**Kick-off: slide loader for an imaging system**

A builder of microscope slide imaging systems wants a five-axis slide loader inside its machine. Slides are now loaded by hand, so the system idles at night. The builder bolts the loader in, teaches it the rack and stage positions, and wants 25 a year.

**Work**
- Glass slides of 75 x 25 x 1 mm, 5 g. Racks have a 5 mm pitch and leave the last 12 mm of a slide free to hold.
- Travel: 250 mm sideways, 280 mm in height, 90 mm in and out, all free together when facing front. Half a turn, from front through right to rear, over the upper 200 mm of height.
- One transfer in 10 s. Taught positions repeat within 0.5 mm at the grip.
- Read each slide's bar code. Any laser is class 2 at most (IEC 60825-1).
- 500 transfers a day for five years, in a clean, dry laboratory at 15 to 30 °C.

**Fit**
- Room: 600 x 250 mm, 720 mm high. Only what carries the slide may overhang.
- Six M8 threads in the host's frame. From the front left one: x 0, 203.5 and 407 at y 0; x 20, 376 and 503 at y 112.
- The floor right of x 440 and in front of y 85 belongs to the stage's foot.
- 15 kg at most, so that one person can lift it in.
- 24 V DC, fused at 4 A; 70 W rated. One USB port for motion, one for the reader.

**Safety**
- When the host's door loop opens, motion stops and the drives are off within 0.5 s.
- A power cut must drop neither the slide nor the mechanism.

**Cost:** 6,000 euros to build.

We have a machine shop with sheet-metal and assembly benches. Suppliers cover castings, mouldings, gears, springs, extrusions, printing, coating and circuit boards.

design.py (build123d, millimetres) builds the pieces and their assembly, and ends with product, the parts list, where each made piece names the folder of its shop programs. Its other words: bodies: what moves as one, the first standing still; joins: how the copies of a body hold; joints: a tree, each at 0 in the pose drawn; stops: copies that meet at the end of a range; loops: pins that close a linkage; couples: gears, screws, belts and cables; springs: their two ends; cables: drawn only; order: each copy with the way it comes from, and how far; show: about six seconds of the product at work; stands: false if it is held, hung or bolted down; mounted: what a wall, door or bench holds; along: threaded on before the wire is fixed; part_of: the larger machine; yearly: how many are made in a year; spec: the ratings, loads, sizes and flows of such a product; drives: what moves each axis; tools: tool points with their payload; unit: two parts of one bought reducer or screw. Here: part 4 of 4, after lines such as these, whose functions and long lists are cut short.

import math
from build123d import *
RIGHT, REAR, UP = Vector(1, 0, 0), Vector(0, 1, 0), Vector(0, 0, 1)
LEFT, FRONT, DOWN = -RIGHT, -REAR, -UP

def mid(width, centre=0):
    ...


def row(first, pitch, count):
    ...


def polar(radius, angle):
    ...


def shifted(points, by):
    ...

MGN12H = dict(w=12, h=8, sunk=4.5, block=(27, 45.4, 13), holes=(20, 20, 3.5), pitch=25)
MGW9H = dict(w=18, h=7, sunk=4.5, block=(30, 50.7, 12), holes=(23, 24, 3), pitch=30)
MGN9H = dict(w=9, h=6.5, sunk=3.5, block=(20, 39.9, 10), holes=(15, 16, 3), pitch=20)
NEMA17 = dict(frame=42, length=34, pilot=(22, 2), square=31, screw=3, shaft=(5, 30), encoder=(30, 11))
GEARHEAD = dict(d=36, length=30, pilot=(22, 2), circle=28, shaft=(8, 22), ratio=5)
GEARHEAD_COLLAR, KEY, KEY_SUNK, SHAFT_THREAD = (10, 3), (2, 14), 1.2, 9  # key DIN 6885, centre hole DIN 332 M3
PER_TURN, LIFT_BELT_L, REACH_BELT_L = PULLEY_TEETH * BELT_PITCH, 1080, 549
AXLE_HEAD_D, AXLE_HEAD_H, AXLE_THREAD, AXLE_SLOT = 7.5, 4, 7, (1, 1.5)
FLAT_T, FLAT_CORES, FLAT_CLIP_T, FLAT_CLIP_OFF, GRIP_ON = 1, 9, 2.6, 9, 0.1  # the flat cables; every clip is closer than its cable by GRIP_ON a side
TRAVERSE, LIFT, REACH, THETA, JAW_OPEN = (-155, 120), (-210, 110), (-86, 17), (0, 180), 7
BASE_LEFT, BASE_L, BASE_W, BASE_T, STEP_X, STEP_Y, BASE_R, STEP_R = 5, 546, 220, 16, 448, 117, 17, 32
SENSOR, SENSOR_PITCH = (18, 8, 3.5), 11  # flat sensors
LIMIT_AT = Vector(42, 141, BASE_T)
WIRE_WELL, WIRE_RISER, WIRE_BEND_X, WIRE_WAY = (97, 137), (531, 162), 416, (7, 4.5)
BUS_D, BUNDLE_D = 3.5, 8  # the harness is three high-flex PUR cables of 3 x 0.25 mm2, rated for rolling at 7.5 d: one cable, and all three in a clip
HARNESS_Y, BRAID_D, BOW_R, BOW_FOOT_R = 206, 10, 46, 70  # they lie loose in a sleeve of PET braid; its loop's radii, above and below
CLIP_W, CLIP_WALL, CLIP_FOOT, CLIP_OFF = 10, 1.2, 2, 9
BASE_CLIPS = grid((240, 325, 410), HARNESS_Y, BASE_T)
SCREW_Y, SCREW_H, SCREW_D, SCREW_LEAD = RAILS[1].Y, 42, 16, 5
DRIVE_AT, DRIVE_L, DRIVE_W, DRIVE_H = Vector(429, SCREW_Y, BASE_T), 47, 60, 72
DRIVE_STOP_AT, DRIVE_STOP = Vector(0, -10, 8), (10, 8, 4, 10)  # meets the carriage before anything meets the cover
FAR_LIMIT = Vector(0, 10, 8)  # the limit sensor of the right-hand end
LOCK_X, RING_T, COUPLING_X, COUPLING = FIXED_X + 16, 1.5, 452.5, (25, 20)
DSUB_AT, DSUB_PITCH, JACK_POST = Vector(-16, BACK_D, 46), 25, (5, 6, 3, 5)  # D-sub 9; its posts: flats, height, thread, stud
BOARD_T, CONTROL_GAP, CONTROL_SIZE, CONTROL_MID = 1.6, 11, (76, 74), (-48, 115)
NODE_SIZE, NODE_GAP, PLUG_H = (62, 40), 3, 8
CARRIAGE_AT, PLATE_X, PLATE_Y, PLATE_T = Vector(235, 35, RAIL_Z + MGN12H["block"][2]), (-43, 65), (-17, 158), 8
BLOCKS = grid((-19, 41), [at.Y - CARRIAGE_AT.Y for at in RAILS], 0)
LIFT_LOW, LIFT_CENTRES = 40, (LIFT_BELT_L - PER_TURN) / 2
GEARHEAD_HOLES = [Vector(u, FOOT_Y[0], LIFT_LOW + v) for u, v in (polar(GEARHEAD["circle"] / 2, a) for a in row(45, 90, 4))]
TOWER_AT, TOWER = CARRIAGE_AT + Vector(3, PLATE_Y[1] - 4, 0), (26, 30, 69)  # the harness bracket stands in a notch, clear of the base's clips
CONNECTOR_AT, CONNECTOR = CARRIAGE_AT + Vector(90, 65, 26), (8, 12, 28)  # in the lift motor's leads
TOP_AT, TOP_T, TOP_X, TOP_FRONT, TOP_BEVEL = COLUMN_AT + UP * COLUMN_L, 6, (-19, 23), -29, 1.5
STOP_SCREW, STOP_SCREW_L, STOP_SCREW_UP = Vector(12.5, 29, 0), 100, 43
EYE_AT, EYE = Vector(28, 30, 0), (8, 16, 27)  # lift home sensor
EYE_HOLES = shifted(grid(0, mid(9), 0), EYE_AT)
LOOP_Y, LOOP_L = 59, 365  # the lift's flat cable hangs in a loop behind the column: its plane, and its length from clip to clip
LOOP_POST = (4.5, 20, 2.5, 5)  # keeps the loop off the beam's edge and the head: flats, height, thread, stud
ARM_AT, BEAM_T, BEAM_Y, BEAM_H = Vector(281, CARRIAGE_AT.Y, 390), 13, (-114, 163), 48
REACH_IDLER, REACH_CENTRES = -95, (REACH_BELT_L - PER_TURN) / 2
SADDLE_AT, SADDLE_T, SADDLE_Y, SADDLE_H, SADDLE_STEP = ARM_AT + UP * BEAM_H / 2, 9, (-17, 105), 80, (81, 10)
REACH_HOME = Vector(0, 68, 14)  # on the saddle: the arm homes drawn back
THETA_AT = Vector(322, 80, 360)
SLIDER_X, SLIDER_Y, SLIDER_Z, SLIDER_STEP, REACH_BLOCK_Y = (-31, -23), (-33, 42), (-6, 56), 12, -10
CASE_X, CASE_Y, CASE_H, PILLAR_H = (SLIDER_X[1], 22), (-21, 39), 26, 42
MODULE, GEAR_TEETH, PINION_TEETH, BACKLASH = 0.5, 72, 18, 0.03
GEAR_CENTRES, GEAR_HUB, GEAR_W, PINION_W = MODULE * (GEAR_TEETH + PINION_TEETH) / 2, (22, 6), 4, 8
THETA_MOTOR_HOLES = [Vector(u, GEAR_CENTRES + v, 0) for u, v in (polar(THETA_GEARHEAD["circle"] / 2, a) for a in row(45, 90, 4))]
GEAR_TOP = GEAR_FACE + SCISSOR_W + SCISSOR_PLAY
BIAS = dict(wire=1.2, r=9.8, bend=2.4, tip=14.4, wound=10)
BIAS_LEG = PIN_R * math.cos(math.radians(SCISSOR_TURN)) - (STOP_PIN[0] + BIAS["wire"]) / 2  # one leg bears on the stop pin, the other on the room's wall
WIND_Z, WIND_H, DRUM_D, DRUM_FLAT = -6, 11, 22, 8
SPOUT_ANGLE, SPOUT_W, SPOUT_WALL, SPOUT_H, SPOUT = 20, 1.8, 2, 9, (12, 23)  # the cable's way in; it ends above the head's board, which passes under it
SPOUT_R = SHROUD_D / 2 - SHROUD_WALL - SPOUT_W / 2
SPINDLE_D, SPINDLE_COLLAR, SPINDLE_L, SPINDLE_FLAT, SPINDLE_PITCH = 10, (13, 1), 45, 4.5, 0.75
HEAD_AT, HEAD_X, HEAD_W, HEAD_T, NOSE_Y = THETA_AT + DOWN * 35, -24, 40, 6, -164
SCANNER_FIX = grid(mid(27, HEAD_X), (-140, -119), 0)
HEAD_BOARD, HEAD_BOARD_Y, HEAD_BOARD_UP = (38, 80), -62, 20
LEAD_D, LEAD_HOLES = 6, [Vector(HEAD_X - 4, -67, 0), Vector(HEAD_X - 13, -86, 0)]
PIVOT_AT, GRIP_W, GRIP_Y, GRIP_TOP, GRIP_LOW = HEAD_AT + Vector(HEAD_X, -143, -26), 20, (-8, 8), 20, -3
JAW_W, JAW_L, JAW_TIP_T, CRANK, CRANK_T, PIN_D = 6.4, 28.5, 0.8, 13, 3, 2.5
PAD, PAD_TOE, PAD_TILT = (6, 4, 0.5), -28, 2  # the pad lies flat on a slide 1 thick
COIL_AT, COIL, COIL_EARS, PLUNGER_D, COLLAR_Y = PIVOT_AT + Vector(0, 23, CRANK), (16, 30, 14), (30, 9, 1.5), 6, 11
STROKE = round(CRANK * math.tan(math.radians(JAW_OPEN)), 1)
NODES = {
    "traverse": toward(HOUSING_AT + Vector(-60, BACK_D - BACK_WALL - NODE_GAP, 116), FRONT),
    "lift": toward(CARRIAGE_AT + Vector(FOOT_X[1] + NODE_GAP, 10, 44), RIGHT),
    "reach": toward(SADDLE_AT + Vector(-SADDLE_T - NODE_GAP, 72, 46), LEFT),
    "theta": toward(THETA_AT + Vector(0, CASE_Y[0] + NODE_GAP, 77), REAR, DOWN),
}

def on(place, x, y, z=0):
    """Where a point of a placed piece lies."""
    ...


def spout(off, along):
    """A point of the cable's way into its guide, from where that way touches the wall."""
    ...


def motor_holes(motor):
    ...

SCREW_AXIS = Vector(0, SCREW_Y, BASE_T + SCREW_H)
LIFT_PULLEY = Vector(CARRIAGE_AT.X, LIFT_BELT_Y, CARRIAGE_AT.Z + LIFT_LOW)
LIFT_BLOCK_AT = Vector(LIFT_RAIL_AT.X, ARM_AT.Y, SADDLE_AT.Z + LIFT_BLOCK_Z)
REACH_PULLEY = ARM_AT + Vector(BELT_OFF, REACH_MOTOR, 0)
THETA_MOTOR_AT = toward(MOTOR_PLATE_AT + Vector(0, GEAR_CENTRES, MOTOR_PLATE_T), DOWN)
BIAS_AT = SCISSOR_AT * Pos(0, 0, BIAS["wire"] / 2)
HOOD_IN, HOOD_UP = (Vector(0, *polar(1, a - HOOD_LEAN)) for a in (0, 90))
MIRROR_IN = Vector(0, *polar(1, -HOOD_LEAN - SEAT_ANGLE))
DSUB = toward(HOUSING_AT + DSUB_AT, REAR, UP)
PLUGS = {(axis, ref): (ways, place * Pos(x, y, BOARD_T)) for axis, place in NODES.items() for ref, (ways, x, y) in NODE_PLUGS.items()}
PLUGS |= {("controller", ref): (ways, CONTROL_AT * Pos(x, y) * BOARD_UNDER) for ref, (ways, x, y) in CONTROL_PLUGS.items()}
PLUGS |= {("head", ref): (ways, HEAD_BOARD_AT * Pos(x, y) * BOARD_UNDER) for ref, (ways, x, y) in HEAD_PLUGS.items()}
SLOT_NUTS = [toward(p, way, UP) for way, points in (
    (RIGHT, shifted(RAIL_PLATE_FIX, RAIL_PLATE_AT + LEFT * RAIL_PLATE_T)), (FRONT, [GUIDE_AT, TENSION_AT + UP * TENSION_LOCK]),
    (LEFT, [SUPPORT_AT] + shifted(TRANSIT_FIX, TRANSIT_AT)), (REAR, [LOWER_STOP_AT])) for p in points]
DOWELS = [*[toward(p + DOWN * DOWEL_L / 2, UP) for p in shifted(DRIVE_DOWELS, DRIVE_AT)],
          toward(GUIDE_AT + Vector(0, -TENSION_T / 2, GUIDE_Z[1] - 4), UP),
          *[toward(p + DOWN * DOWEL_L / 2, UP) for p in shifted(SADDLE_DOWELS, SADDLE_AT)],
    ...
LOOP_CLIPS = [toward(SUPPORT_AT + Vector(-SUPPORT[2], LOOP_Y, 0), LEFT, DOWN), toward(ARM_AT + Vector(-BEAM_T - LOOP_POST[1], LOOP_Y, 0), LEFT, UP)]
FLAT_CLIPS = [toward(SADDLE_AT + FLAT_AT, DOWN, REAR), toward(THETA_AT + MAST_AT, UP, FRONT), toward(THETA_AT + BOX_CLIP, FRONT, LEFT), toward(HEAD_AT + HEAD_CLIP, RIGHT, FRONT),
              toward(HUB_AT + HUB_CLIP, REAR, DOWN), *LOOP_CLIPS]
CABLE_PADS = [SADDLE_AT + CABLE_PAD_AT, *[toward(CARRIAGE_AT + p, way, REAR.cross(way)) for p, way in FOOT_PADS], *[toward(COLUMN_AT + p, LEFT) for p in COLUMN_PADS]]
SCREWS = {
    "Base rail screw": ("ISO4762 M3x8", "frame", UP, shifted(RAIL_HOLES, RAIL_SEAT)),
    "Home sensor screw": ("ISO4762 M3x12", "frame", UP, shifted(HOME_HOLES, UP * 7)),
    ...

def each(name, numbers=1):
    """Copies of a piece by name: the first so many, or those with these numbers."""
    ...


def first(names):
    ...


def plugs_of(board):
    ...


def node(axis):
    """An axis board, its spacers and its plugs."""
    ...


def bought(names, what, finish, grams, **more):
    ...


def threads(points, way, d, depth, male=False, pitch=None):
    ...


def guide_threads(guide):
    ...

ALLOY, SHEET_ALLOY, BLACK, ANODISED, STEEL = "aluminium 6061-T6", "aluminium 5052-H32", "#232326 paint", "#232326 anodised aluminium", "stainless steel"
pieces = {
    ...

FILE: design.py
    **bought("Lift home sensor", "slotted photo home switch 5 V with plug", "black plastic", 6, threads=threads(shifted(EYE_HOLES, -EYE_AT), UP, 3, 6)),
    **bought("Slide sensor", "reflective photo sensor 5 V", "black plastic", 1),
    **bought("Mirror", "front-surface mirror 30 x 8 x 1", "chrome", 1, material="glass"),
    **bought("Laser label", "self-adhesive laser warning label 29 x 30", "#e6c619 plastic", 0.2),
    **bought("Rating label", "self-adhesive rating label 48 x 47", "#d9dbdc plastic", 0.5),
    **bought("Serial label", "self-adhesive serial label 18 x 40", "#8f9aa0 plastic", 0.2),
    **bought("USB B socket", "USB B socket, upright", "nickel", 4),
    **bought("USB A socket", "USB A socket, upright", "nickel", 2),
    **bought("Power inlet", "Mate-N-Lok header, 4 poles, 24 V 4 A and door loop", "white plastic", 4),
    **bought("Lamp", "LED 3 mm on a spacer, 2 V 5 mA", "#77756a plastic", 0.2),
    **bought("Harness socket", "D-sub 9 panel socket, 5 A", "nickel", 7),
    **bought("Jack post", "D-sub jack post M3, 6 high, with M3 stud", "nickel", 1, threads=threads([UP * JACK_POST[1]], UP, 3, 5) + threads([Vector()], UP, 3, JACK_POST[3], True)),
    **bought("Motor connector", "inline plug and socket, 4 poles, 3 A", "black plastic", 3),
    **bought("Harness plug", "D-sub 9 plug with side-entry hood for M3 screw locks, 5 A", "black plastic", 18),
    **{k: v for n in (2, 3, 4, 5, 9) for k, v in bought(f"Plug {n}-way", f"JST PH header and keyed plug, {n} poles, 2 A", "white plastic", 0.1 * n).items()},
    **bought("Cable clip", "P-clip for 8 mm cable, PA6", "black plastic", 1, material="PA6"),
    **bought("Flat cable clip", "screw-on clamp for 9.5 x 1 flat cable, PA6", "white plastic", 0.3, material="PA6"),
    **bought("Slot nut", "T-slot nut, slot 8, M5", "zinc steel", 9, threads=threads([DOWN * 1.8], UP, 5, 7.5)),
    **bought("Traverse stop", "rubber buffer 10 x 8 with M4 stud", "black rubber", 3, threads=threads([Vector()], UP, *DRIVE_STOP[2:], True)),
    **bought("Reach stop", "polyurethane sleeve 2.9 x 6 x 8", "black rubber", 0.2, material="TPU"),
    **bought("Controller spacer", "hexagon spacer M3 x 11, tapped through", "nickel", 2, threads=threads([UP * CONTROL_GAP], UP, 3, CONTROL_GAP)),
    **bought("Box post", "hexagon spacer M3 x 70 with stud", "nickel", 14, threads=threads([UP * 70], UP, 3, 8) + threads([Vector()], UP, 3, 10, True)),
    **bought("Head board post", "hexagon spacer M2.5 x 20 with stud", "nickel", 3, threads=threads([UP * HEAD_BOARD_UP], UP, 2.5, 8) + threads([Vector()], UP, 2.5, 5, True)),
    **bought("Loop post", "hexagon spacer M2.5 x 20 with stud", "nickel", 3, threads=threads([UP * LOOP_POST[1]], UP, 2.5, 8) + threads([Vector()], UP, *LOOP_POST[2:], True)),
    **bought("Board spacer", "round spacer 2.7 x 4.5 x 3, brass", "nickel", 0.2),
    **bought("Cover spacer", "round spacer 3.2 x 6 x 2.5, brass", "nickel", 0.4),
    **bought("Idler spacer", "shim ring 5.1 x 7.5 x 1.5", "steel", 0.3),
    **bought("Idler shim", "shim ring 5.1 x 7.5 x 1", "steel", 0.2),
    **bought("Lock spacer", "shim ring 10.1 x 14 x 1.5", "steel", 1),
    **bought("Spindle sleeve", "distance sleeve 10.1 x 13 x 12.5", "steel", 5),
    **bought("Circlip", "circlip DIN 471 10 x 1", "blackened steel", 0.4, material="spring steel", flexible=True),
    **{f"{name} {ring} ring": {"bought": f"BEARING {size}"} for name, size in (("Floating", 6000), ("Idler", 695), ("Theta", 6900)) for ring in ("inner", "outer")},
    **bought("Fixed inner ring, Fixed outer ring", "angular contact bearing 7000, 10 x 26 x 8, of a matched pair DF with light preload", "steel", (6, 13)),
    **{name: {"bought": standard} for name, standard in {
        "Locknut": "ISO4035 M10x0.75", "Stop nut": "ISO4032 M5", "Sensor nut": "ISO4032 M3", "Clip nut": "ISO4032 M3", "Transit nut": "CLINCH M6", "Buffer": "FOOT 10x3", "Magnet": "MAGNET 4x2",
        "Hood nut": "ISO4032 M2", "Box clip nut": "ISO4032 M2.5", "Dowel": "ISO2338 3x10", "Reach stop pin": "ISO2338 3x16", "Theta stop pin": "ISO2338 4x10", "Pivot pin": "ISO2338 2.5x20", "Link pin": "ISO2338 2.5x6"}.items()},
    **{name: {"bought": standard, "finish": STEEL} for name, (standard, *_) in SCREWS.items()},
}
for name, more in {
    "Base guide block": dict(threads=guide_threads(MGN12H)),
    "Lift guide block": dict(threads=guide_threads(MGW9H)),
    "Reach guide block": dict(threads=guide_threads(MGN9H)),
    "Ball screw": dict(threads=threads([UP * (COUPLING_X - 0.5)], UP, 10, 7, True, 0.75)),
    "Lift motor": dict(threads=threads([Vector(p.X, p.Z - LIFT_LOW, 0) for p in GEARHEAD_HOLES], UP, 3, 6)),
    "Reach motor": dict(threads=threads(motor_holes(NEMA17), UP, 3, 5)),
    "Lift output shaft": dict(threads=threads([UP * GEARHEAD["shaft"][1]], UP, 3, SHAFT_THREAD)),
    "Theta motor": dict(threads=threads(shifted(THETA_MOTOR_HOLES, FRONT * GEAR_CENTRES), UP, 2.5, 5)),
    "Laser scan engine": dict(threads=threads(shifted(SCANNER_FIX, LEFT * HEAD_X), DOWN, 2.5, 6)),
    "Stop screw": dict(bought="socket cap screw M5 x 100, threaded to the head", grams=13, threads=threads([Vector()], UP, 5, STOP_SCREW_L, True)),
    "Column cap": dict(threads=threads([STOP_SCREW], DOWN, 5, TOP_T)),
    "Idler axle": dict(threads=threads([DOWN * 1.2], UP, 4, AXLE_THREAD - 1.2, True)),
    "Theta spindle": dict(threads=threads([UP * SPINDLE_L], UP, SPINDLE_D, SPINDLE_L - CASE_H - GEAR_TOP, True, SPINDLE_PITCH)),
    **{name: dict(finish="blackened steel") for name in ("Base rail screw", "Lift rail screw", "Foot screw", "Shield screw", "Idler block screw", "End cover screw",
                                                         "Nut bracket screw", "Column cap screw", "Lift sensor screw", "Flex block screw", "Draw screw", "Belt arm screw", "Box side screw")},
    "Transit nut": dict(finish="#9c1c18 paint"),
}.items():
    pieces[name].update(more)

bodies = {
    "frame": first("Base"),
    "screw": first("Ball screw, Floating inner ring, Circlip, Lock spacer, Locknut, Coupling, Traverse rotor") + each("Fixed inner ring", 2),
    "carriage": first("Carriage plate, Ball nut, Nut bracket, Harness bracket, Column foot, Carriage shield, Lift motor, Lift belt, Column, Rail plate, Lift rail, Column cap, "
                      "Stop nut, Lift home sensor, Tension plate, Tension guide, Idler block, Idler axle, Idler spacer, Idler shim, Transit bracket, Transit nut, Cable support, Lower stop, Clip nut, Motor connector")
    + each("Base guide block", 4) + each("Magnet", (1, 2, 5)) + each("Slot nut", len(SLOT_NUTS)) + each("Lock washer", 3) + each("Idler inner ring", 2) + each("Dowel", (3, 11, 12))
    + each("Cable pad", (2, 3, 4, 5)) + ["Cable clip-4", "Flat cable clip-6", "Buffer-2"] + sum(node("lift"), []),
    "lift pulley": first("Lift output shaft, Key, Lift pulley, End washer"),
    "lift idler": first("Idler pulley") + each("Idler outer ring", 2),
    "arm": first("Saddle, Arm beam, Lift guide block, Stop lug, Lift flag, Flex block, Flex bracket, Cable pad, Flat cable clip, Pulley guard, Reach limit sensor, Reach home sensor, Belt arm, Belt clamp, "
                 "Reach rail, Reach motor, Reach belt, Loop post")
    + each("Sensor nut", 2) + each("Reach stop pin", 2) + each("Reach stop", 2) + each("Dowel", (4, 5, 6)) + each("Idler inner ring", (3, 4))
    + ["Idler axle-2", "Idler spacer-2", "Idler shim-2", "Buffer-3", "Flat cable clip-7"] + sum(node("reach"), []),
    "reach pulley": first("Reach rotor, Reach pulley"),
    "reach idler": ["Idler pulley-2"] + each("Idler outer ring", (3, 4)),
    "slider": first("Slider, Reach guide block, Theta housing, Bearing spacer, Wave washer, Theta home sensor, Motor plate, Theta motor, Cable guide, Box post, Box frame, Arm box, Box clip nut")
    + ["Belt clamp-2", "Magnet-4"] + each("Theta outer ring", 2) + each("Dowel", (7, 8, 9, 10)) + each("Flat cable clip", (2, 3)) + sum(node("theta"), []),
    "theta pinion": first("Theta rotor, Theta pinion"),
    "head": first("Theta spindle, Spindle sleeve, Theta gear, Scissor gear, Bias spring, Theta stop pin, Theta hub, Head plate, Mirror hood, Mirror, Laser scan engine, Laser label, Head board, "
                  "Gripper body, Lower jaw, Pivot pin, Gripper solenoid, Jaw spring, Slide sensor")
    + each("Theta inner ring", 2) + each("Head board post", 4) + each("Hood nut", 2) + each("Mirror seat", 2) + each("Grommet", 2) + each("Flat cable clip", (4, 5))
    + ["Locknut-2", "Magnet-3", "Key-2", "End washer-2", "Dowel-13"] + plugs_of("head"),
    "plunger": first("Solenoid plunger, Link pin"),
    "jaw": first("Upper jaw, Jaw pad"),
}
for name, (_, link, *_) in SCREWS.items():
    bodies[link] += each(name)

PANEL_PARTS = each("USB B socket", 2) + first("USB A socket, Power inlet") + each("Lamp", 2)
DOWEL_HOLDERS = first("Base, Base, Tension guide, Arm beam, Arm beam, Arm beam, Slider, Slider, Theta housing, Theta housing, Column foot, Column foot, Theta hub")
joins = [
    *[[dowel, holder, "press"] for dowel, holder in zip(each("Dowel", len(DOWELS)), DOWEL_HOLDERS)],
    *[[*first(pair), "press"] for pair in ("Theta stop pin, Theta gear", "Pivot pin, Gripper body", "Link pin, Solenoid plunger",
                                           "Floating inner ring, Ball screw", "Theta inner ring, Theta spindle", "Theta outer ring, Theta housing")],
    [*first("Transit nut, Transit bracket"), "press"],  # it clinches itself: the sheet flows into its groove
    *[[f"Idler outer ring-{k}", f"Idler pulley-{(k + 1) // 2}", "press"] for k in (1, 2, 3, 4)],
    *[[f"Reach stop pin-{k}", other, "press"] for k in (1, 2) for other in ("Arm beam-1", f"Reach stop-{k}")],
    *[[*first(pair), "glue"] for pair in ("Rating label, Base", "Datum plate, End block", "Laser label, Laser scan engine", "Serial label, Connector housing", "Jaw pad, Upper jaw")],
    *[[pad, holder, "glue"] for pad, holder in zip(each("Cable pad", len(CABLE_PADS)), first("Flex bracket, Column foot, Column foot, Column, Column"))],
    *[[wedge, other, "glue"] for wedge in each("Mirror seat", 2) for other in first("Mirror hood, Mirror")],
    *[[a, b, "glue"] for a, b in zip(each("Buffer", 3) + each("Magnet", 5), first("End block, Lower stop, Stop lug, Carriage plate, Carriage plate, Theta gear, Slider, Carriage plate"))],
    *[[*first(pair), "clamp"] for pair in ("Coupling, Ball screw", "Coupling, Traverse rotor")],
    # thread lock or retaining compound, on what turns or is only set
    *[[screw, "Tension plate-1", "glue"] for screw in each("Draw screw")],
    *[[screw, "Drive block-1", "glue"] for screw in each("Bearing cap screw")],
    *[[*first(pair), "glue"] for pair in ("Locknut, Ball screw", "Pulley end screw, Lift output shaft", "Reach set screw, Reach pulley", "Gear set screw, Theta gear",
                                          "Theta pinion, Theta rotor", "Idler axle, Tension plate", "Column screw, Column", "Spindle end screw, Theta spindle")],
    ["Locknut-2", "Theta spindle-1", "glue"], ["Idler axle-2", "Arm beam-1", "glue"],
    [*first("Circlip, Ball screw"), "snap"],
    *[[part, node(axis)[0][0], "solder"] for axis in NODES for part in plugs_of(axis)],
    *[[part, "Controller board-1", "solder"] for part in PANEL_PARTS + plugs_of("controller")],
    *[[part, "Head board-1", "solder"] for part in plugs_of("head")],
]


def put(names, way, travel=120, **more):
    return {"put": first(names) if isinstance(names, str) else names, "from": list(way), "travel": travel, **more}


def drive(name, numbers=1, **more):
    return put(each(name, numbers), SCREWS[name][2], 120, **more)


def group(name, start, *steps):
    return {"group": name, "steps": [{"put": first(start) if isinstance(start, str) else start}, *steps]}


def bring(name, way, travel=200):
    return put([f"@{name}"], way, travel)


def bearing(name, k, way):
    return put([f"{name} inner ring-{k}", f"{name} outer ring-{k}"], way)


def mount_node(axis, way):
    board, spacers, sockets = node(axis)
    return [group(f"{axis} board", board, put(sockets, way)), put(spacers, way), bring(f"{axis} board", way), drive(f"{axis.capitalize()} board screw")]


def mount_idler(k, way):
    return [group(f"idler {k}", [f"Idler pulley-{k}"], bearing("Idler", 2 * k - 1, -way), put([f"Idler shim-{k}"], way), bearing("Idler", 2 * k, way)),
            put([f"Idler spacer-{k}"], way), bring(f"idler {k}", way), put([f"Idler axle-{k}"], way)]


def loop_belt(name):
    # the belt is laid round the idler before its axle goes in, and is tensioned afterwards
    return {"put": first(name), "in_place": "wound"}


def screw_rail(name, axis, blocks, spans, push):
    """Screws that lie under the blocks go in with the blocks run aside."""
    covered = [k for k, p in enumerate(SCREWS[name][3], 1) if any(a - 3 < p.dot(axis) < b + 3 for a, b in spans)]
    return [drive(name, [k for k in range(1, len(SCREWS[name][3]) + 1) if k not in covered]), drive(name, covered, aside={b: list(axis * push) for b in blocks})]


order = [
    {"put": first("Base")},
    put(each("Dowel", 2), UP),
    *[put([f"Base rail-{k}"] + each("Base guide block", (k, k + 2)), UP) for k in (1, 2)],
    *screw_rail("Base rail screw", RIGHT, each("Base guide block", 4), [mid(MGN12H["block"][1], CARRIAGE_AT.X + p.X) for p in BLOCKS], -130),
    put("Traverse home sensor, Traverse limit sensor, Rating label", UP), drive("Home sensor screw"), drive("Limit sensor screw"),
    put(each("Cable clip", 3), UP), drive("Base clip screw"),
    group("carriage plate", "Carriage plate", put(each("Magnet", 2), DOWN), put(["Magnet-5"], RIGHT), put("Harness bracket", REAR), drive("Harness bracket screw"),
          put(["Cable clip-4"], UP), drive("Carriage clip screw"), put("Clip nut", DOWN)),
    bring("carriage plate", UP), drive("Carriage screw"), put("Nut bracket", UP), drive("Nut bracket screw"),
    group("drive block", "Drive block", bearing("Fixed", 2, LEFT), bearing("Fixed", 1, LEFT), put("Bearing cap", LEFT), drive("Bearing cap screw"), put("Traverse stop", LEFT),
          put(["Traverse limit sensor-2"], LEFT), drive("Far limit screw")),
    bring("drive block", UP), drive("Drive block screw"),
    # the floating bearing is pressed on at the bench, with the screw's driven end on the anvil; circlip and cover then keep the end block on the screw
    group("screw", "Ball screw, Ball nut",
          group("end block", "End block", put("Datum plate", FRONT), put("Buffer", RIGHT)), bring("end block", LEFT),
          bearing("Floating", 1, LEFT), put("Circlip", LEFT), put("End cover", LEFT), drive("End cover screw")),
    bring("screw", LEFT, 480), drive("Ball nut screw"), put("Lock spacer", RIGHT), put("Locknut", RIGHT), drive("End block screw"),
    put("Coupling", RIGHT), put("Traverse motor, Traverse rotor", RIGHT), drive("Traverse motor screw"),
    group("housing back", "Housing back", *mount_node("traverse", FRONT), put("Harness socket", REAR), put(each("Jack post", 2), REAR), put("Harness plug", REAR), drive("Harness plug screw")),
    bring("housing back", REAR), drive("Housing foot screw"),
    group("connector housing", "Connector housing", put(each("Controller spacer", 4), REAR), drive("Panel screw"),
          group("controller", "Controller board", put(PANEL_PARTS, FRONT), put(plugs_of("controller"), REAR)), bring("controller", REAR), drive("Controller screw")),
    bring("connector housing", FRONT), drive("Housing screw"), put("Serial label", RIGHT),
    put("Cover bar", UP), drive("Cover bar screw"), put("Cover spacer", UP), put("Lower cover", FRONT), drive("Lower cover screw"), drive("Cover wing screw"),
    group("tower", "Column foot",
          put(each("Dowel", (11, 12)), UP), put("Column", UP), drive("Column screw"),
          group("lift drive", "Lift motor, Lift output shaft", put("Key", UP)), bring("lift drive", REAR), drive("Gearhead screw"),
          put("Lift pulley", FRONT), put("End washer", FRONT), drive("Pulley end screw"),
          put(each("Slot nut", (1, 5, 7, 10)), UP, 520), put(each("Slot nut", (2, 6, 8)), UP, 520), put(each("Slot nut", (3, 9)), UP, 520), put(["Slot nut-4"], UP),
          put("Rail plate", RIGHT), drive("Rail plate screw"),
          put("Lift rail, Lift guide block", RIGHT),
          *screw_rail("Lift rail screw", UP, first("Lift guide block"), [mid(MGW9H["block"][1], LIFT_BLOCK_AT.Z)], -100),
          group("tensioner", "Tension guide", put(["Dowel-3"], UP), put("Tension plate", UP)), bring("tensioner", FRONT), drive("Tension screw"),
          *mount_idler(1, FRONT), loop_belt("Lift belt"), put("Idler block", FRONT), drive("Idler block screw"),
          group("cap", "Column cap", put("Lift home sensor", DOWN), drive("Lift sensor screw"), drive("Stop screw"), put("Stop nut", DOWN)),
          bring("cap", UP), drive("Column cap screw"), drive("Draw screw"),
          group("transit", "Transit bracket", put("Transit nut", RIGHT)), bring("transit", LEFT), put("Cable support", LEFT), put(each("Lock washer", 3), LEFT), drive("Bracket screw"),
          put(["Flat cable clip-6"], LEFT), drive("Loop clip screw"), put(["Cable pad-2"], RIGHT), put(["Cable pad-3"], UP), put(each("Cable pad", (4, 5)), LEFT),
          put("Lower stop", REAR), drive("Lower stop screw"), put(["Buffer-2"], UP), *mount_node("lift", RIGHT)),
    bring("tower", UP), drive("Foot screw"), put("Carriage shield", UP, 600), drive("Shield screw"), put("Motor connector", RIGHT),
    group("arm", "Arm beam",
          put(each("Dowel", (4, 5, 6)), UP), put("Saddle", UP), drive("Saddle screw"), put("Belt arm", LEFT), drive("Belt arm screw"),
          put("Reach rail, Reach guide block", RIGHT),
          *screw_rail("Reach rail screw", REAR, first("Reach guide block"), [mid(MGN9H["block"][1], THETA_AT.Y + REACH_BLOCK_Y)], -70),
          put(each("Reach stop pin", 2), RIGHT), put(each("Reach stop", 2), RIGHT), put("Reach motor, Reach rotor", LEFT), drive("Reach motor screw"), put("Reach pulley", RIGHT), drive("Reach set screw"),
          *mount_idler(2, RIGHT), loop_belt("Reach belt"),
          put("Reach home sensor", RIGHT), drive("Reach home screw"),
          group("slider", "Slider", put(["Magnet-4"], LEFT), put(["Flat cable clip-2"], UP), drive("Mast clip screw")),
          bring("slider", RIGHT), drive("Slider screw"), put(["Belt clamp-2"], RIGHT), drive("Reach clamp screw"),
          group("guard", "Pulley guard", put("Reach limit sensor", DOWN), drive("Reach sensor screw"), put(each("Sensor nut", 2), DOWN)), bring("guard", UP), drive("Guard screw"),
          put("Stop lug", LEFT), drive("Stop lug screw"), put(["Buffer-3"], UP),
          put("Lift flag", LEFT), drive("Flag screw"), put("Loop post", LEFT), put(["Flat cable clip-7"], LEFT), drive("Arm clip screw"), *mount_node("reach", LEFT)),
    bring("arm", RIGHT), drive("Lift block screw"), put("Belt clamp", LEFT), drive("Lift clamp screw"),
    group("flex block", "Flex block", put("Flat cable clip", DOWN), drive("Saddle clip screw")), bring("flex block", RIGHT), drive("Flex block screw"), put(each("Dowel", (7, 8)), RIGHT),
    group("theta unit", "Theta housing",
          bearing("Theta", 1, UP), put("Bearing spacer", UP), put("Wave washer", UP), put("Spindle sleeve", UP), bearing("Theta", 2, UP), put("Theta spindle", DOWN), put("Theta home sensor", UP), drive("Theta sensor screw"),
          group("gear", "Theta gear", put("Theta stop pin", UP), put(["Magnet-3"], DOWN), put("Bias spring", UP), put("Scissor gear", UP)),
          bring("gear", UP), put(["Locknut-2"], UP), drive("Gear set screw"),
          group("hub", "Theta hub", put(["Dowel-13"], DOWN), put(["Flat cable clip-5"], REAR), drive("Hub clip screw")),
          put(["Key-2"], FRONT), bring("hub", DOWN), put(["End washer-2"], DOWN), drive("Spindle end screw"), put("Cable guide", DOWN), drive("Cable guide screw"),
          put(each("Dowel", (9, 10)), UP),
          group("theta drive", "Motor plate", put("Theta motor, Theta rotor", UP), drive("Theta motor screw"), put("Theta pinion", DOWN)),
          bring("theta drive", UP), drive("Motor plate screw"), put("Box post", UP),
          group("box frame", "Box frame", *mount_node("theta", REAR)), bring("box frame", FRONT), drive("Frame screw")),
    bring("theta unit", RIGHT), drive("Theta housing screw"),
    put("Arm box", RIGHT), drive("Box front screw"), drive("Box top screw"), drive("Box side screw"),
    put(["Flat cable clip-3"], DOWN), drive("Box clip screw"), put("Box clip nut", FRONT, 10), put("Flex bracket", UP), drive("Flex bracket screw"), put("Cable pad", UP),
    group("head", "Head plate",
          group("gripper", "Solenoid plunger", put("Upper jaw", FRONT), put("Jaw pad", DOWN), put("Link pin", LEFT), put("Jaw spring", REAR), put("Gripper body", FRONT), put("Pivot pin", LEFT),
                put("Lower jaw", DOWN), drive("Lower jaw screw"), put("Slide sensor", FRONT), drive("Slide sensor screw"), put("Gripper solenoid", REAR)),
          bring("gripper", DOWN), drive("Gripper screw"), drive("Solenoid screw"),
          group("hood", "Mirror hood", put(each("Mirror seat", 2), HOOD_IN), put("Mirror", MIRROR_IN)), bring("hood", FRONT), put(each("Hood nut", 2), REAR, 20), drive("Hood screw"),
          put("Laser scan engine", UP), drive("Scanner screw"), put("Laser label", UP),
          put(each("Grommet", 2), UP), put(["Flat cable clip-4"], RIGHT), drive("Head clip screw"),
          put(each("Head board post", 4), UP), group("head board", "Head board", put(plugs_of("head"), DOWN)), bring("head board", UP), drive("Head board screw")),
    bring("head", DOWN, 60), drive("Hub screw"),
]


def mouth(link, board, ref, leaving=True, shift=0):
    """Where a cable meets a plug, with the way it runs there and the way its cores lie."""
    place = PLUGS[board, ref][1]
    out, along = (on(place, *end) - place.position for end in ((0, 0, 1), (1, 0, 0)))
    return link, on(place, shift, 0, PLUG_H), out if leaving else -out, along


def cable(d, colours, *route):
    """One strand for each colour, side by side, through (link, point, way, the way the cores lie)."""
    rows = [(link, Vector(point), Vector(way).normalized(), Vector(*side).normalized() if side else UP) for link, point, way, *side in route]
    rounded = lambda v: [round(c, 2) for c in v]
    return [{"d": d, "finish": colour, "through": [[link, rounded(point + side * (k - (len(colours) - 1) / 2) * (d + 0.05)), rounded(way)] for link, point, way, side in rows]}
            for k, colour in enumerate(colours)]


SLEEVE, WHITE, ORANGE, GREY, AMBER = ["black rubber"], ["white plastic"], ["#d9741f plastic"], ["#55565a plastic"] * FLAT_CORES, ["#8a5a22 plastic"] * FLAT_CORES
PHASES, PAIR = [f"{colour} plastic" for colour in ("#b3261e", "#d9b521", "#27479c", "#d9741f")], ["#b3261e plastic", "white plastic"]
HARNESS_Z, TOWER_Z, CHANNEL_Z = BASE_T + BUNDLE_D / 2 + CLIP_WALL, TOWER_AT.Z + TOWER[2] + BUNDLE_D / 2 + CLIP_WALL, 2.2


def clamped(link, clip, height, way, side=UP):
    """A cable's way through a clip."""
    return [(link, on(clip, 0, 0, height) + way * step, way, side) for step in (-5, 5)]


def rolling_loop():
    """The harness from the base's last clip to the carriage's: along the base, up and over, and down in an S."""
    level = HARNESS_Z + BOW_FOOT_R
    dip = math.degrees(math.acos((TOWER_Z + BOW_R - level) / (2 * BOW_R)))
    end_x = TOWER_AT.X - CLIP_W / 2
    crown_x = end_x - polar(2 * BOW_R, dip)[1]

    def arc(link, x, z, radius, angles, turn=-90):
        return [(link, Vector(x, HARNESS_Y, z) + RIGHT.rotate(Axis.Y, -a) * radius, RIGHT.rotate(Axis.Y, -a - turn)) for a in angles]

    return (arc("frame", crown_x - BOW_R + BOW_FOOT_R, level, BOW_FOOT_R, (270, 225)) + arc("carriage", crown_x, level, BOW_R, (180, 135, 90, 90 - dip))
            + arc("carriage", end_x, TOWER_Z + BOW_R, BOW_R, (270,), 90))


def harness_runs():
    """The sleeved lengths of the harness: from its plug to the first clip, and from each clip to the next."""
    runs = [[("frame", on(DSUB, 0, -18, 14.5), LEFT), ("frame", (468, 210, 42), (-5, 0, -4))]]
    for clip in BASE_CLIPS[::-1]:
        left, right = (("frame", (x, HARNESS_Y, HARNESS_Z), LEFT) for x in mid(CLIP_W, clip.X))
        runs[-1].append(right)
        runs.append([left])
    runs[-1] += rolling_loop()
    return runs


def bundle(board, ref, *route):
    """The harness's three cables in a triangle round one way, each to its own three poles of a plug."""
    strands = []
    for angle, shift in zip(row(90, 120, 3), (0, 6, -6)):
        side, rows = REAR, []
        for link, point, way in route:
            way = Vector(way).normalized()
            side = (side - way * side.dot(way)).normalized()
            u, v = polar(BUS_D / math.sqrt(3), angle)
            rows.append((link, Vector(point) + side * u + way.cross(side) * v, way))
        strands += cable(BUS_D, SLEEVE, *rows, mouth(link, board, ref, False, shift))
    return strands

def hanging_loop():
    """The lift's flat cable down through the column's clip, round a half circle, and up through the arm's."""
    fixed, moving = (on(clip, 0, 0, FLAT_CLIP_T / 2) for clip in LOOP_CLIPS)
    radius = (moving.X - fixed.X) / 2
    centre = (fixed + moving + DOWN * (LOOP_L - math.pi * radius)) / 2
    turn = [("carriage", centre + out * radius, way, REAR) for out, way in ((LEFT, DOWN), (DOWN, RIGHT), (RIGHT, UP))]
    return clamped("carriage", LOOP_CLIPS[0], FLAT_CLIP_T / 2, DOWN, REAR) + turn + clamped("arm", LOOP_CLIPS[1], FLAT_CLIP_T / 2, UP, REAR)


def clock_spring():
    """The head's cable through the spout of its guide and clockwise round the drum, to the drum's left side."""
    radii = [SPOUT_R, 17] + row(15.3, -0.45, 9)
    angles = row(SPOUT_ANGLE, -(SPOUT_ANGLE + 2.5 * 360) / (len(radii) - 1), len(radii))
    turns = [("slider" if r > 14 else "head", THETA_AT + Vector(*polar(r, a), WIND_Z), (*polar(1, a - 90), 0)) for r, a in zip(radii, angles)]
    return [("slider", THETA_AT + Vector(*spout(0, SPOUT[1] + 1), WIND_Z), turns[0][2])] + turns


def channel(off):
    """A sensor's lead from the well in the base, along the channel and up into the connector housing."""
    (well_x, well_y), (riser_x, riser_y) = WIRE_WELL, WIRE_RISER
    return [("frame", (x, y + off, z), way) for x, y, z, way in (
        (well_x + 7, well_y, CHANNEL_Z, RIGHT), (WIRE_BEND_X - 30, well_y + 3, CHANNEL_Z, RIGHT), (WIRE_BEND_X - 20, well_y + 6, CHANNEL_Z, (5, 3, 0)),
        (WIRE_BEND_X + 7, riser_y - 3, CHANNEL_Z, (5, 3, 0)), (WIRE_BEND_X + 17, riser_y, CHANNEL_Z, RIGHT), (riser_x - 7, riser_y, CHANNEL_Z, RIGHT),
        (riser_x, riser_y, 10, UP), (riser_x, riser_y, 60, UP))]


# Supply rails
#   24 V logic, 0.5 A: host > power inlet > fuse 4 A > reverse-polarity MOSFET > the controller board, and by a fuse of 1 A the bus.
#   24 V loop, 0.25 A: the same feed by a fuse of 0.5 A through the host's door and stop loop on the inlet, and back on to the bus.
#     It feeds the coil of relay K1 and the lift's brake, each behind a diode of its own, and enables the soft-start MOSFET and every stepper driver.
#   24 V drives, 2.4 A: the same feed through the soft-start MOSFET and then K1; a slow fuse of 2 A each at J5 and J6.
#     A bleeder of 22 k holds the node between the two at 0 V, so K1 closes without current; the MOSFET then charges the 450 uF of the drives in 15 ms, at 0.75 A.
#     The controller reads this rail, and tries each of the two at every reset.
#     Opening the loop is a stop of category 1: the brake's current dies in its zener and the brake is closed after 30 ms, while the motors ramp down in 15 ms and hold.
#     The drivers let go after 0.1 s, and the MOSFET and K1 drop within 0.25 s, whatever the firmware does; the jaw stays shut on its spring, and the encoders go on counting.
#   5 V, 1 A on each board, from its own converter: controller, sensors and encoder; on the head, from the drives' rail, the scan engine too.
# The bus has nine cores of 0.25 mm2 (24 V drives, 0 V, 24 V logic, RS-485 A and B, the scan engine's two serial lines, 0 V, loop) and runs from board to board, J1 in and J2 out:
#   controller J5 > traverse board; controller J6 > harness > lift board > flat cable > reach board > flat cable > theta board > flat cable > head board.
#   The harness's three cables carry: 24 V drives, 0 V and 24 V logic; RS-485 A, B and 0 V; the two serial lines and the loop.
# Loads
#   Traverse motor 1.5 A, lift motor 1.2 A, reach motor 0.8 A, theta motor 0.6 A: the 2 A stepper driver of each axis board, four leads to J3; it reports stalls and faults.
#   Lift brake 24 V 0.2 A: from the loop, by the MOSFET of the lift board, J6. The encoder of each motor: J4 of its board. Home and limit sensors: J5.
#   Gripper solenoid 24 V 0.83 A for 0.1 s, then a third of that, 2 W: the peak-and-hold driver of the head board, J2. Slide sensor: J3. Scan engine: flat cable to J4.
cables = [
    # in the connector housing; both bus leads hang in a loop, so that its halves part by 100 with the plugs in
    *cable(1.2, GREY, mouth("frame", "controller", "J5"), ("frame", (516, 171, 156), DOWN, RIGHT), ("frame", (506, 171, 130), (-1, 0, -5), RIGHT), ("frame", (503, 171, 100), DOWN, RIGHT),
           ("frame", (497, 167, 93), (-1, -1, 0), (1, -1, 0)), ("frame", (488, 163, 102), UP, RIGHT), ("frame", (474, 163, 141), UP, RIGHT), ("frame", (472.5, 169, 148.5), REAR, RIGHT),
           mouth("frame", "traverse", "J1", False)),
    *cable(1.2, GREY, mouth("frame", "controller", "J6"), ("frame", (526, 177, 131), UP, RIGHT), ("frame", (529, 178, 155), UP, RIGHT), ("frame", (530, 184, 161), REAR, RIGHT),
           ("frame", (531, 190, 155), DOWN, RIGHT), ("frame", (534, 187, 100), DOWN, RIGHT), ("frame", (536, 181, 74), DOWN, (1, 0, 1)), ("frame", (532, 184, 63), (-1, 3, -1), UP),
           ("frame", on(DSUB, 0, 0, -9), REAR, UP)),
    *cable(1.2, PHASES, ("frame", (512, 176, 86.5), UP, RIGHT), ("frame", (512, 177, 122), UP, RIGHT), ("frame", (495, 175, 141), (-1, 0, 2), RIGHT), mouth("frame", "traverse", "J3", False)),
    *cable(2, ORANGE, ("frame", (523, 164, 73), UP), ("frame", (522, 170, 88), (-1, 3, 3)), ("frame", (515, 181, 93), LEFT), ("frame", (495, 176, 105), (-1, 0, 2)), mouth("frame", "traverse", "J4", False)),
    *cable(1.6, SLEEVE, ("frame", (101, 95.5, 12), REAR), ("frame", (95, 109, 12), REAR), ("frame", (95, 130, 12), REAR), ("frame", (96.5, 136, 7), (1, 0, -3)), *channel(-1),
           ("frame", (526, 168, 96), (-1, 1, 1)), ("frame", (509, 174, 110), (-1, 0, 1)), mouth("frame", "traverse", "J5", False, shift=2)),
    *cable(1.6, WHITE, ("frame", LIMIT_AT + Vector(SENSOR[0] / 2, 0, 1.6), RIGHT), ("frame", (88, 139.5, 17.4), RIGHT), ("frame", (96, 138.5, 9.5), DOWN), *channel(1),
           ("frame", (526, 171, 93), (-1, 1, 1)), ("frame", (507, 175, 107), (-1, 0, 1)), mouth("frame", "traverse", "J5", False)),
    *cable(1.6, WHITE, ("frame", DRIVE_AT + FAR_LIMIT + Vector(-1.6, SENSOR[0] / 2, 0), REAR), ("frame", (427.4, 190, 32), UP), ("frame", (427.4, 190, 87), UP), ("frame", (431, 190, 90.2), RIGHT),
           ("frame", (470, 187, 91), RIGHT), ("frame", (498, 178, 104), (1, -1, 2)), mouth("frame", "traverse", "J5", False, shift=-2)),
    # the harness rolls in a loop behind the column, 330 long between its clips and without ties: each cable bends by itself, to R28 or more over the whole traverse
    *bundle("lift", "J1", *sum(harness_runs(), []), ("carriage", (250, HARNESS_Y, TOWER_Z), RIGHT), ("carriage", (276, HARNESS_Y, 70), DOWN), ("carriage", (290, 202, 42), (3, -2, -2)),
            ("carriage", (300, 178, 34), (0, -7, -1)), ("carriage", (301, 126, 37), (2, -5, 0)), ("carriage", (322, 75, 52), (0, -3, 2)), ("carriage", (321, 44, 69), (-1, -2, 2))),
    # its braid has no cores and only keeps the three from chafing; it is one length, left out where the clips draw it down on to them
    *[length for run in harness_runs() for length in cable(BRAID_D, ["black plastic"], *run)],
    # the lift's motor, brake and encoder, out of the back of the foot
    *cable(1.2, PHASES, ("carriage", (256, 80, 72), (1, 1, 0), UP), ("carriage", (261, 118, 72), REAR, UP), ("carriage", (272, 130, 72), RIGHT, UP), ("carriage", (288, 130, 72), RIGHT, UP),
           ("carriage", (312, 111, 84), (3, -2, 0), (2, 3, 2)), ("carriage", CONNECTOR_AT + UP * CONNECTOR[2], DOWN, REAR)),
    *cable(1.2, PHASES, ("carriage", CONNECTOR_AT, DOWN, REAR), ("carriage", (325, 88, 33), FRONT, RIGHT), ("carriage", (326, 58, 36), (0, -3, 1), RIGHT),
           ("carriage", (329, 49, 60), UP, (1, 1, 0)), ("carriage", (316, 50, 80), LEFT, REAR), mouth("carriage", "lift", "J3", False)),
    *cable(1.2, PAIR, ("carriage", (255, 100, 62), (1, 1, 0), UP), ("carriage", (261, 119, 62), REAR, UP), ("carriage", (272, 130, 62), RIGHT, UP), ("carriage", (288, 130, 62), RIGHT, UP),
           ("carriage", (299, 108, 76), (0, -2, 1), UP), ("carriage", (308, 72, 83), FRONT, UP), mouth("carriage", "lift", "J6", False)),
    *cable(2, ORANGE, ("carriage", (243, 121, 54), REAR), ("carriage", (253, 130, 53), RIGHT), ("carriage", (288, 130, 52), RIGHT), ("carriage", (306, 106, 42), (1, -4, -1)),
           ("carriage", (311, 60, 42), (0, -4, 1)), mouth("carriage", "lift", "J4", False)),
    # the lift's home sensor, down the column's rear slot
    *cable(1.6, SLEEVE, ("carriage", (256.5, 61, 562), (-3, -1, 0)), ("carriage", (243, 58, 561), LEFT), ("carriage", (235, 52, 556), (0, -2, -1)), ("carriage", (235, 43.9, 540), DOWN),
           ("carriage", (235, 43.9, 118), DOWN), ("carriage", (235, 56, 101), (0, 3, -1)), ("carriage", (262, 84, 98.2), RIGHT), ("carriage", (288, 86, 95), (4, 0, -1)),
           ("carriage", (303, 82, 72), (1, -1, -5)), ("carriage", (308, 69, 52), (0, -1, -1)), mouth("carriage", "lift", "J5", False)),
    # a flat cable on its pads round the back of the foot and up the column's left side; it folds over into its clip, and rolls in a hanging loop of R18 to the arm
    *cable(FLAT_T, AMBER, mouth("carriage", "lift", "J2"), ("carriage", (305.5, 31.5, 43), DOWN, REAR), ("carriage", (305.5, 39.5, 35), REAR, UP), ("carriage", (289.5, 90, 35), REAR, UP),
           ("carriage", (289.5, 122, 35), REAR, UP), ("carriage", (283.5, 128, 35), LEFT, UP), ("carriage", (219, 128, 35), LEFT, UP), ("carriage", (209, 128, 45), UP, RIGHT),
           ("carriage", (209, 128, 92.5), UP, RIGHT), ("carriage", (209, 122, 98.5), FRONT, RIGHT), ("carriage", (209, 56, 98.5), FRONT, RIGHT), ("carriage", (209, 46, 108.5), UP, RIGHT),
           ("carriage", (210.5, 46, 134), (1, 0, 9), (1, -1, 0)), ("carriage", (213.5, 46, 160), UP, FRONT), ("carriage", (213.5, 46, 360), UP, FRONT), ("carriage", (210.7, 46, 382), UP, FRONT),
           ("carriage", (210.7, 46, 402), UP, FRONT), ("carriage", (210.7, 56, 412), REAR, UP), ("carriage", (210.7, 81, 412), REAR, UP),
           *hanging_loop(), ("arm", (246.7, 93.5, 431), UP, REAR), mouth("arm", "reach", "J1", False)),
    *cable(1.2, PHASES, ("arm", (240, 172, 411), UP, REAR), ("arm", (244, 140, 436), (0, -3, 1), (0, 1, 3)), ("arm", (250, 119, 443), (1, -2, 0), (1, 1, 1)), mouth("arm", "reach", "J3", False)),
    *cable(2, ORANGE, ("arm", (228, 174, 405), UP), ("arm", (234, 150, 446), (0, -2, 1)), ("arm", (244, 112, 476), (1, -3, 0)), mouth("arm", "reach", "J4", False)),
    *cable(1.6, SLEEVE, ("arm", (286, -53.5, 412.3), REAR), ("arm", (283, -42, 416), (-1, 2, 0)), ("arm", (270, -10, 415), REAR), ("arm", (270, 92, 415), REAR), ("arm", (262, 112, 418), (-2, 2, 1)),
           ("arm", (246, 128, 446), UP), ("arm", (248, 126, 470), (1, 0, 3)), mouth("arm", "reach", "J5", False, shift=-2)),
    *cable(1.6, SLEEVE, ("arm", SADDLE_AT + REACH_HOME + Vector(1.7, SENSOR[0] / 2, 0), REAR), ("arm", (282.7, 139, 428), REAR), ("arm", (275, 146, 429), LEFT), ("arm", (256, 144, 450), (-1, -1, 4)),
           ("arm", (250, 131, 469), (0, -1, 2)), mouth("arm", "reach", "J5", False, shift=2)),
    # a flat cable over the saddle and round the flex block to its clamp; from there 135 roll in a loop, R14 or more, to the clamp on the mast, and it folds into the arm box
    *cable(FLAT_T, AMBER, mouth("arm", "reach", "J2"), ("arm", (248, 93.5, 487), UP, REAR), ("arm", (260, 93.5, 498.5), RIGHT, REAR), ("arm", (274, 93.5, 497.1), RIGHT, REAR),
           ("arm", (287.5, 80, 497.1), FRONT, RIGHT), ("arm", (287.5, 55, 494.2), FRONT, RIGHT), ("arm", (287.5, 28, 494.4), FRONT, RIGHT), ("arm", (287.5, 15, 481), DOWN, RIGHT),
           ("arm", (287.5, 31, 466), REAR, RIGHT), *clamped("arm", FLAT_CLIPS[0], FLAT_CLIP_T / 2, REAR, RIGHT), ("arm", (287.5, 123, 480.5), REAR, RIGHT), ("arm", (287.5, 141, 463.5), DOWN, RIGHT),
           ("slider", (287.5, 122, 446.5), FRONT, RIGHT), *clamped("slider", FLAT_CLIPS[1], FLAT_CLIP_T / 2, FRONT, RIGHT), ("slider", (294.5, 76.5, 451.3), RIGHT, (0, 1, -1)),
           ("slider", (301, 77, 450.7), RIGHT, (0, 1, -5)), mouth("slider", "theta", "J1", False)),
    *cable(1.2, PHASES, ("slider", (314, 88.5, 459), FRONT, RIGHT), ("slider", (313, 83, 452), DOWN, RIGHT), ("slider", (310, 82, 438), (-1, -1, -5), (2, 1, -1)), mouth("slider", "theta", "J3", False)),
    *cable(2, ORANGE, ("slider", (329, 94, 469), (1, -1, 0)), ("slider", (334, 84, 460), DOWN), ("slider", (335, 82, 440), DOWN), mouth("slider", "theta", "J4", False)),
    *cable(1.2, SLEEVE, ("slider", (341, 71, 388), FRONT), ("slider", (341, 66, 394), UP), ("slider", (341, 73, 401), (0, 3, 1)), ("slider", (340, 80, 411), UP), mouth("slider", "theta", "J5", False)),
    # a flat cable round the motor and down the back of the box to its clamp, wound in the guide to the clamp on the hub, then in a bow that turns with the head
    *cable(FLAT_T, AMBER, mouth("slider", "theta", "J2"), ("slider", (340, 90, 450), REAR, DOWN), ("slider", (340, 112, 450), REAR, DOWN), ("slider", (332, 120, 450), LEFT, DOWN),
           ("slider", (316, 120, 450), LEFT, DOWN), ("slider", (305.5, 120, 439), DOWN, RIGHT), ("slider", (305.5, 120, 361.5), DOWN, RIGHT),
           *clamped("slider", FLAT_CLIPS[2], FLAT_CLIP_T / 2, RIGHT), *clock_spring(), ("head", (317, 89.9, 354), (5, 1, 0)),
           ("head", on(FLAT_CLIPS[4], -3, 0, FLAT_CLIP_T / 2), DOWN, RIGHT), ("head", on(FLAT_CLIPS[4], 3, 0, FLAT_CLIP_T / 2), DOWN, RIGHT), ("head", (324, 93.5, 336.8), REAR, RIGHT),
           ("head", (324.5, 100, 336.8), (1, 9, 0), RIGHT), ("head", (338, 114, 333.5), RIGHT, (0, -1, 3)), ("head", (350, 94, 332.5), FRONT), ("head", (336, 59, 330.5), (-2, -3, 0)),
           *clamped("head", FLAT_CLIPS[3], FLAT_CLIP_T / 2, FRONT), ("head", (306.5, 3, 330.5), (-1, -4, 0), (1, 0, 1)), mouth("head", "head", "J1", False)),
    # on the head
    *cable(1, PAIR, ("head", (294, -10, 312), REAR, RIGHT), ("head", (294, 6, 312), REAR, RIGHT), ("head", HEAD_AT + LEAD_HOLES[0] + DOWN * HEAD_T, UP, RIGHT),
           ("head", HEAD_AT + LEAD_HOLES[0], UP, RIGHT), mouth("head", "head", "J2", False)),
    *cable(1.2, SLEEVE, ("head", (288.5, -73, 311), LEFT), ("head", (284.5, -68, 311), REAR), ("head", (285, -13, 311), REAR), ("head", HEAD_AT + LEAD_HOLES[1] + DOWN * HEAD_T, UP),
           ("head", HEAD_AT + LEAD_HOLES[1], UP), ("head", (287.5, -11.5, 331), (1, -2, 1)), mouth("head", "head", "J3", False)),
    *cable(0.3, WHITE, ("head", (301, -33, 345), REAR), ("head", (301, -23, 347.6), REAR), ("head", (301, -21, 347.6), REAR)),
]

PER_DEGREE = PER_TURN / 360
JAW_TIP = PIVOT_AT + Vector(0, PAD_TOE + PAD[1] / 2, GRIP_LOW)
product = {
    "name": "Five-axis microscope slide loader",
    "yearly": 25,
    "pieces": pieces,
    "bodies": bodies,
    "joins": joins,
    # with the head to the front the ranges are free together; turned, it sweeps 178 about theta's axis, 241 with a slide,
    # so below a lift of -110 the controller turns it only where that circle is clear of the connector housing
    "joints": [
        {"name": "traverse", "type": "slide", "on": "frame", "moves": "carriage", "at": list(CARRIAGE_AT + BLOCKS[0]), "axis": list(RIGHT), "range": TRAVERSE},
        {"name": "ball screw", "type": "hinge", "on": "frame", "moves": "screw", "at": list(SCREW_AXIS + RIGHT * LOCK_X), "axis": list(RIGHT)},
        {"name": "lift", "type": "slide", "on": "carriage", "moves": "arm", "at": list(LIFT_BLOCK_AT), "axis": list(UP), "range": LIFT},
        {"name": "lift pulley", "type": "hinge", "on": "carriage", "moves": "lift pulley", "at": list(LIFT_PULLEY), "axis": list(FRONT)},
        {"name": "lift idler", "type": "hinge", "on": "carriage", "moves": "lift idler", "at": list(LIFT_PULLEY + UP * LIFT_CENTRES), "axis": list(FRONT)},
        {"name": "reach", "type": "slide", "on": "arm", "moves": "slider", "at": [ARM_AT.X, THETA_AT.Y + REACH_BLOCK_Y, ARM_AT.Z], "axis": list(REAR), "range": REACH},
        {"name": "reach pulley", "type": "hinge", "on": "arm", "moves": "reach pulley", "at": list(REACH_PULLEY), "axis": list(RIGHT)},
        {"name": "reach idler", "type": "hinge", "on": "arm", "moves": "reach idler", "at": list(REACH_PULLEY + FRONT * REACH_CENTRES), "axis": list(RIGHT)},
        {"name": "theta", "type": "hinge", "on": "slider", "moves": "head", "at": list(THETA_AT), "axis": list(UP), "range": THETA},
        {"name": "theta pinion", "type": "hinge", "on": "slider", "moves": "theta pinion", "at": list(THETA_MOTOR_AT.position), "axis": list(UP)},
        {"name": "gripper", "type": "slide", "on": "head", "moves": "plunger", "at": list(COIL_AT), "axis": list(REAR), "range": [0, STROKE]},
        {"name": "jaw", "type": "hinge", "on": "head", "moves": "jaw", "at": list(PIVOT_AT), "axis": list(LEFT), "range": [0, round(math.degrees(math.atan(STROKE / CRANK)), 2)]},
    ],
    "loops": [{"between": ["jaw", "plunger"], "type": "slot", "at": list(PIVOT_AT + UP * CRANK), "axis": list(RIGHT), "along": list(UP)}],
    "stops": [{"joint": "gripper", "at": STROKE, "between": first("Solenoid plunger, Gripper solenoid")},
              {"joint": "jaw", "at": 0, "between": first("Jaw pad, Lower jaw")}],
    "couples": [
        {"follows": "ball screw", "drive": "traverse", "ratio": -360 / SCREW_LEAD, "between": first("Ball screw, Ball nut"), "unit": True},
        {"follows": "lift pulley", "drive": "lift", "ratio": 1 / PER_DEGREE, "between": first("Lift pulley, Belt clamp"), "belt": "Lift belt-1"},
        {"follows": "lift idler", "drive": "lift pulley", "between": first("Idler pulley, Lift pulley"), "belt": "Lift belt-1"},
        {"follows": "reach pulley", "drive": "reach", "ratio": 1 / PER_DEGREE, "between": ["Reach pulley-1", "Belt clamp-2"], "belt": "Reach belt-1"},
        {"follows": "reach idler", "drive": "reach pulley", "between": ["Idler pulley-2", "Reach pulley-1"], "belt": "Reach belt-1"},
        {"follows": "theta pinion", "drive": "theta", "ratio": -GEAR_TEETH / PINION_TEETH, "between": first("Theta pinion, Theta gear")},
    ],
    "springs": [{"copy": "Jaw spring-1", "from": ["head", list(COIL_AT)], "to": ["plunger", list(PIVOT_AT + Vector(0, COLLAR_Y, CRANK))]},
                {"copy": "Bias spring-1", "from": ["head", list(on(BIAS_AT, BIAS["tip"], BIAS_LEG))], "to": ["head", list(on(BIAS_AT, BIAS["tip"], -BIAS_LEG))]}],
    "drives": [
        {"joint": "traverse", "by": first("Traverse motor, Traverse rotor"), "rated": 150, "peak": 400, "speed": 100, "brake": False},
        {"joint": "lift", "by": first("Lift motor, Lift output shaft"), "rated": 60, "peak": 120, "speed": 150, "brake": True},
        {"joint": "reach", "by": first("Reach motor, Reach rotor"), "rated": 12, "peak": 20, "speed": 150, "brake": False},
        {"joint": "theta", "by": first("Theta motor, Theta rotor"), "rated": 0.5, "peak": 0.7, "speed": 120, "brake": False},  # 20 to 1, at 400 rpm
        {"joint": "gripper", "by": first("Gripper solenoid, Solenoid plunger"), "rated": 7, "peak": 8, "speed": 10, "brake": False},
    ],
    # the jaws take the last 9.5 of a slide from a rack with a pitch of 5 or more: they open 3 and press with 2.3 N
    "tools": [{"on": "Lower jaw-1", "at": list(JAW_TIP), "payload_kg": 0.005}],
    "cables": cables,
    "order": order,
    "show": [
        {"move": {"traverse": -120, "lift": -150, "gripper": STROKE}, "seconds": 1.3},
        {"move": {"reach": -80}, "seconds": 0.6},
        {"move": {"gripper": 0}, "seconds": 0.3},
        {"move": {"reach": 15}, "seconds": 0.7},
        {"move": {"traverse": 90, "lift": 70, "theta": 90}, "seconds": 1.5},
        {"move": {"lift": 55, "gripper": STROKE}, "seconds": 0.4},
        {"move": {"traverse": 0, "lift": 0, "reach": 0, "theta": 0, "gripper": 0}, "seconds": 1.2},
    ],
    "stands": False,
    "mounted": first("Base"),
    "part_of": "slide imaging system",
    "spec": {"grams": 12000, "volts": 24, "watts": 70},
}
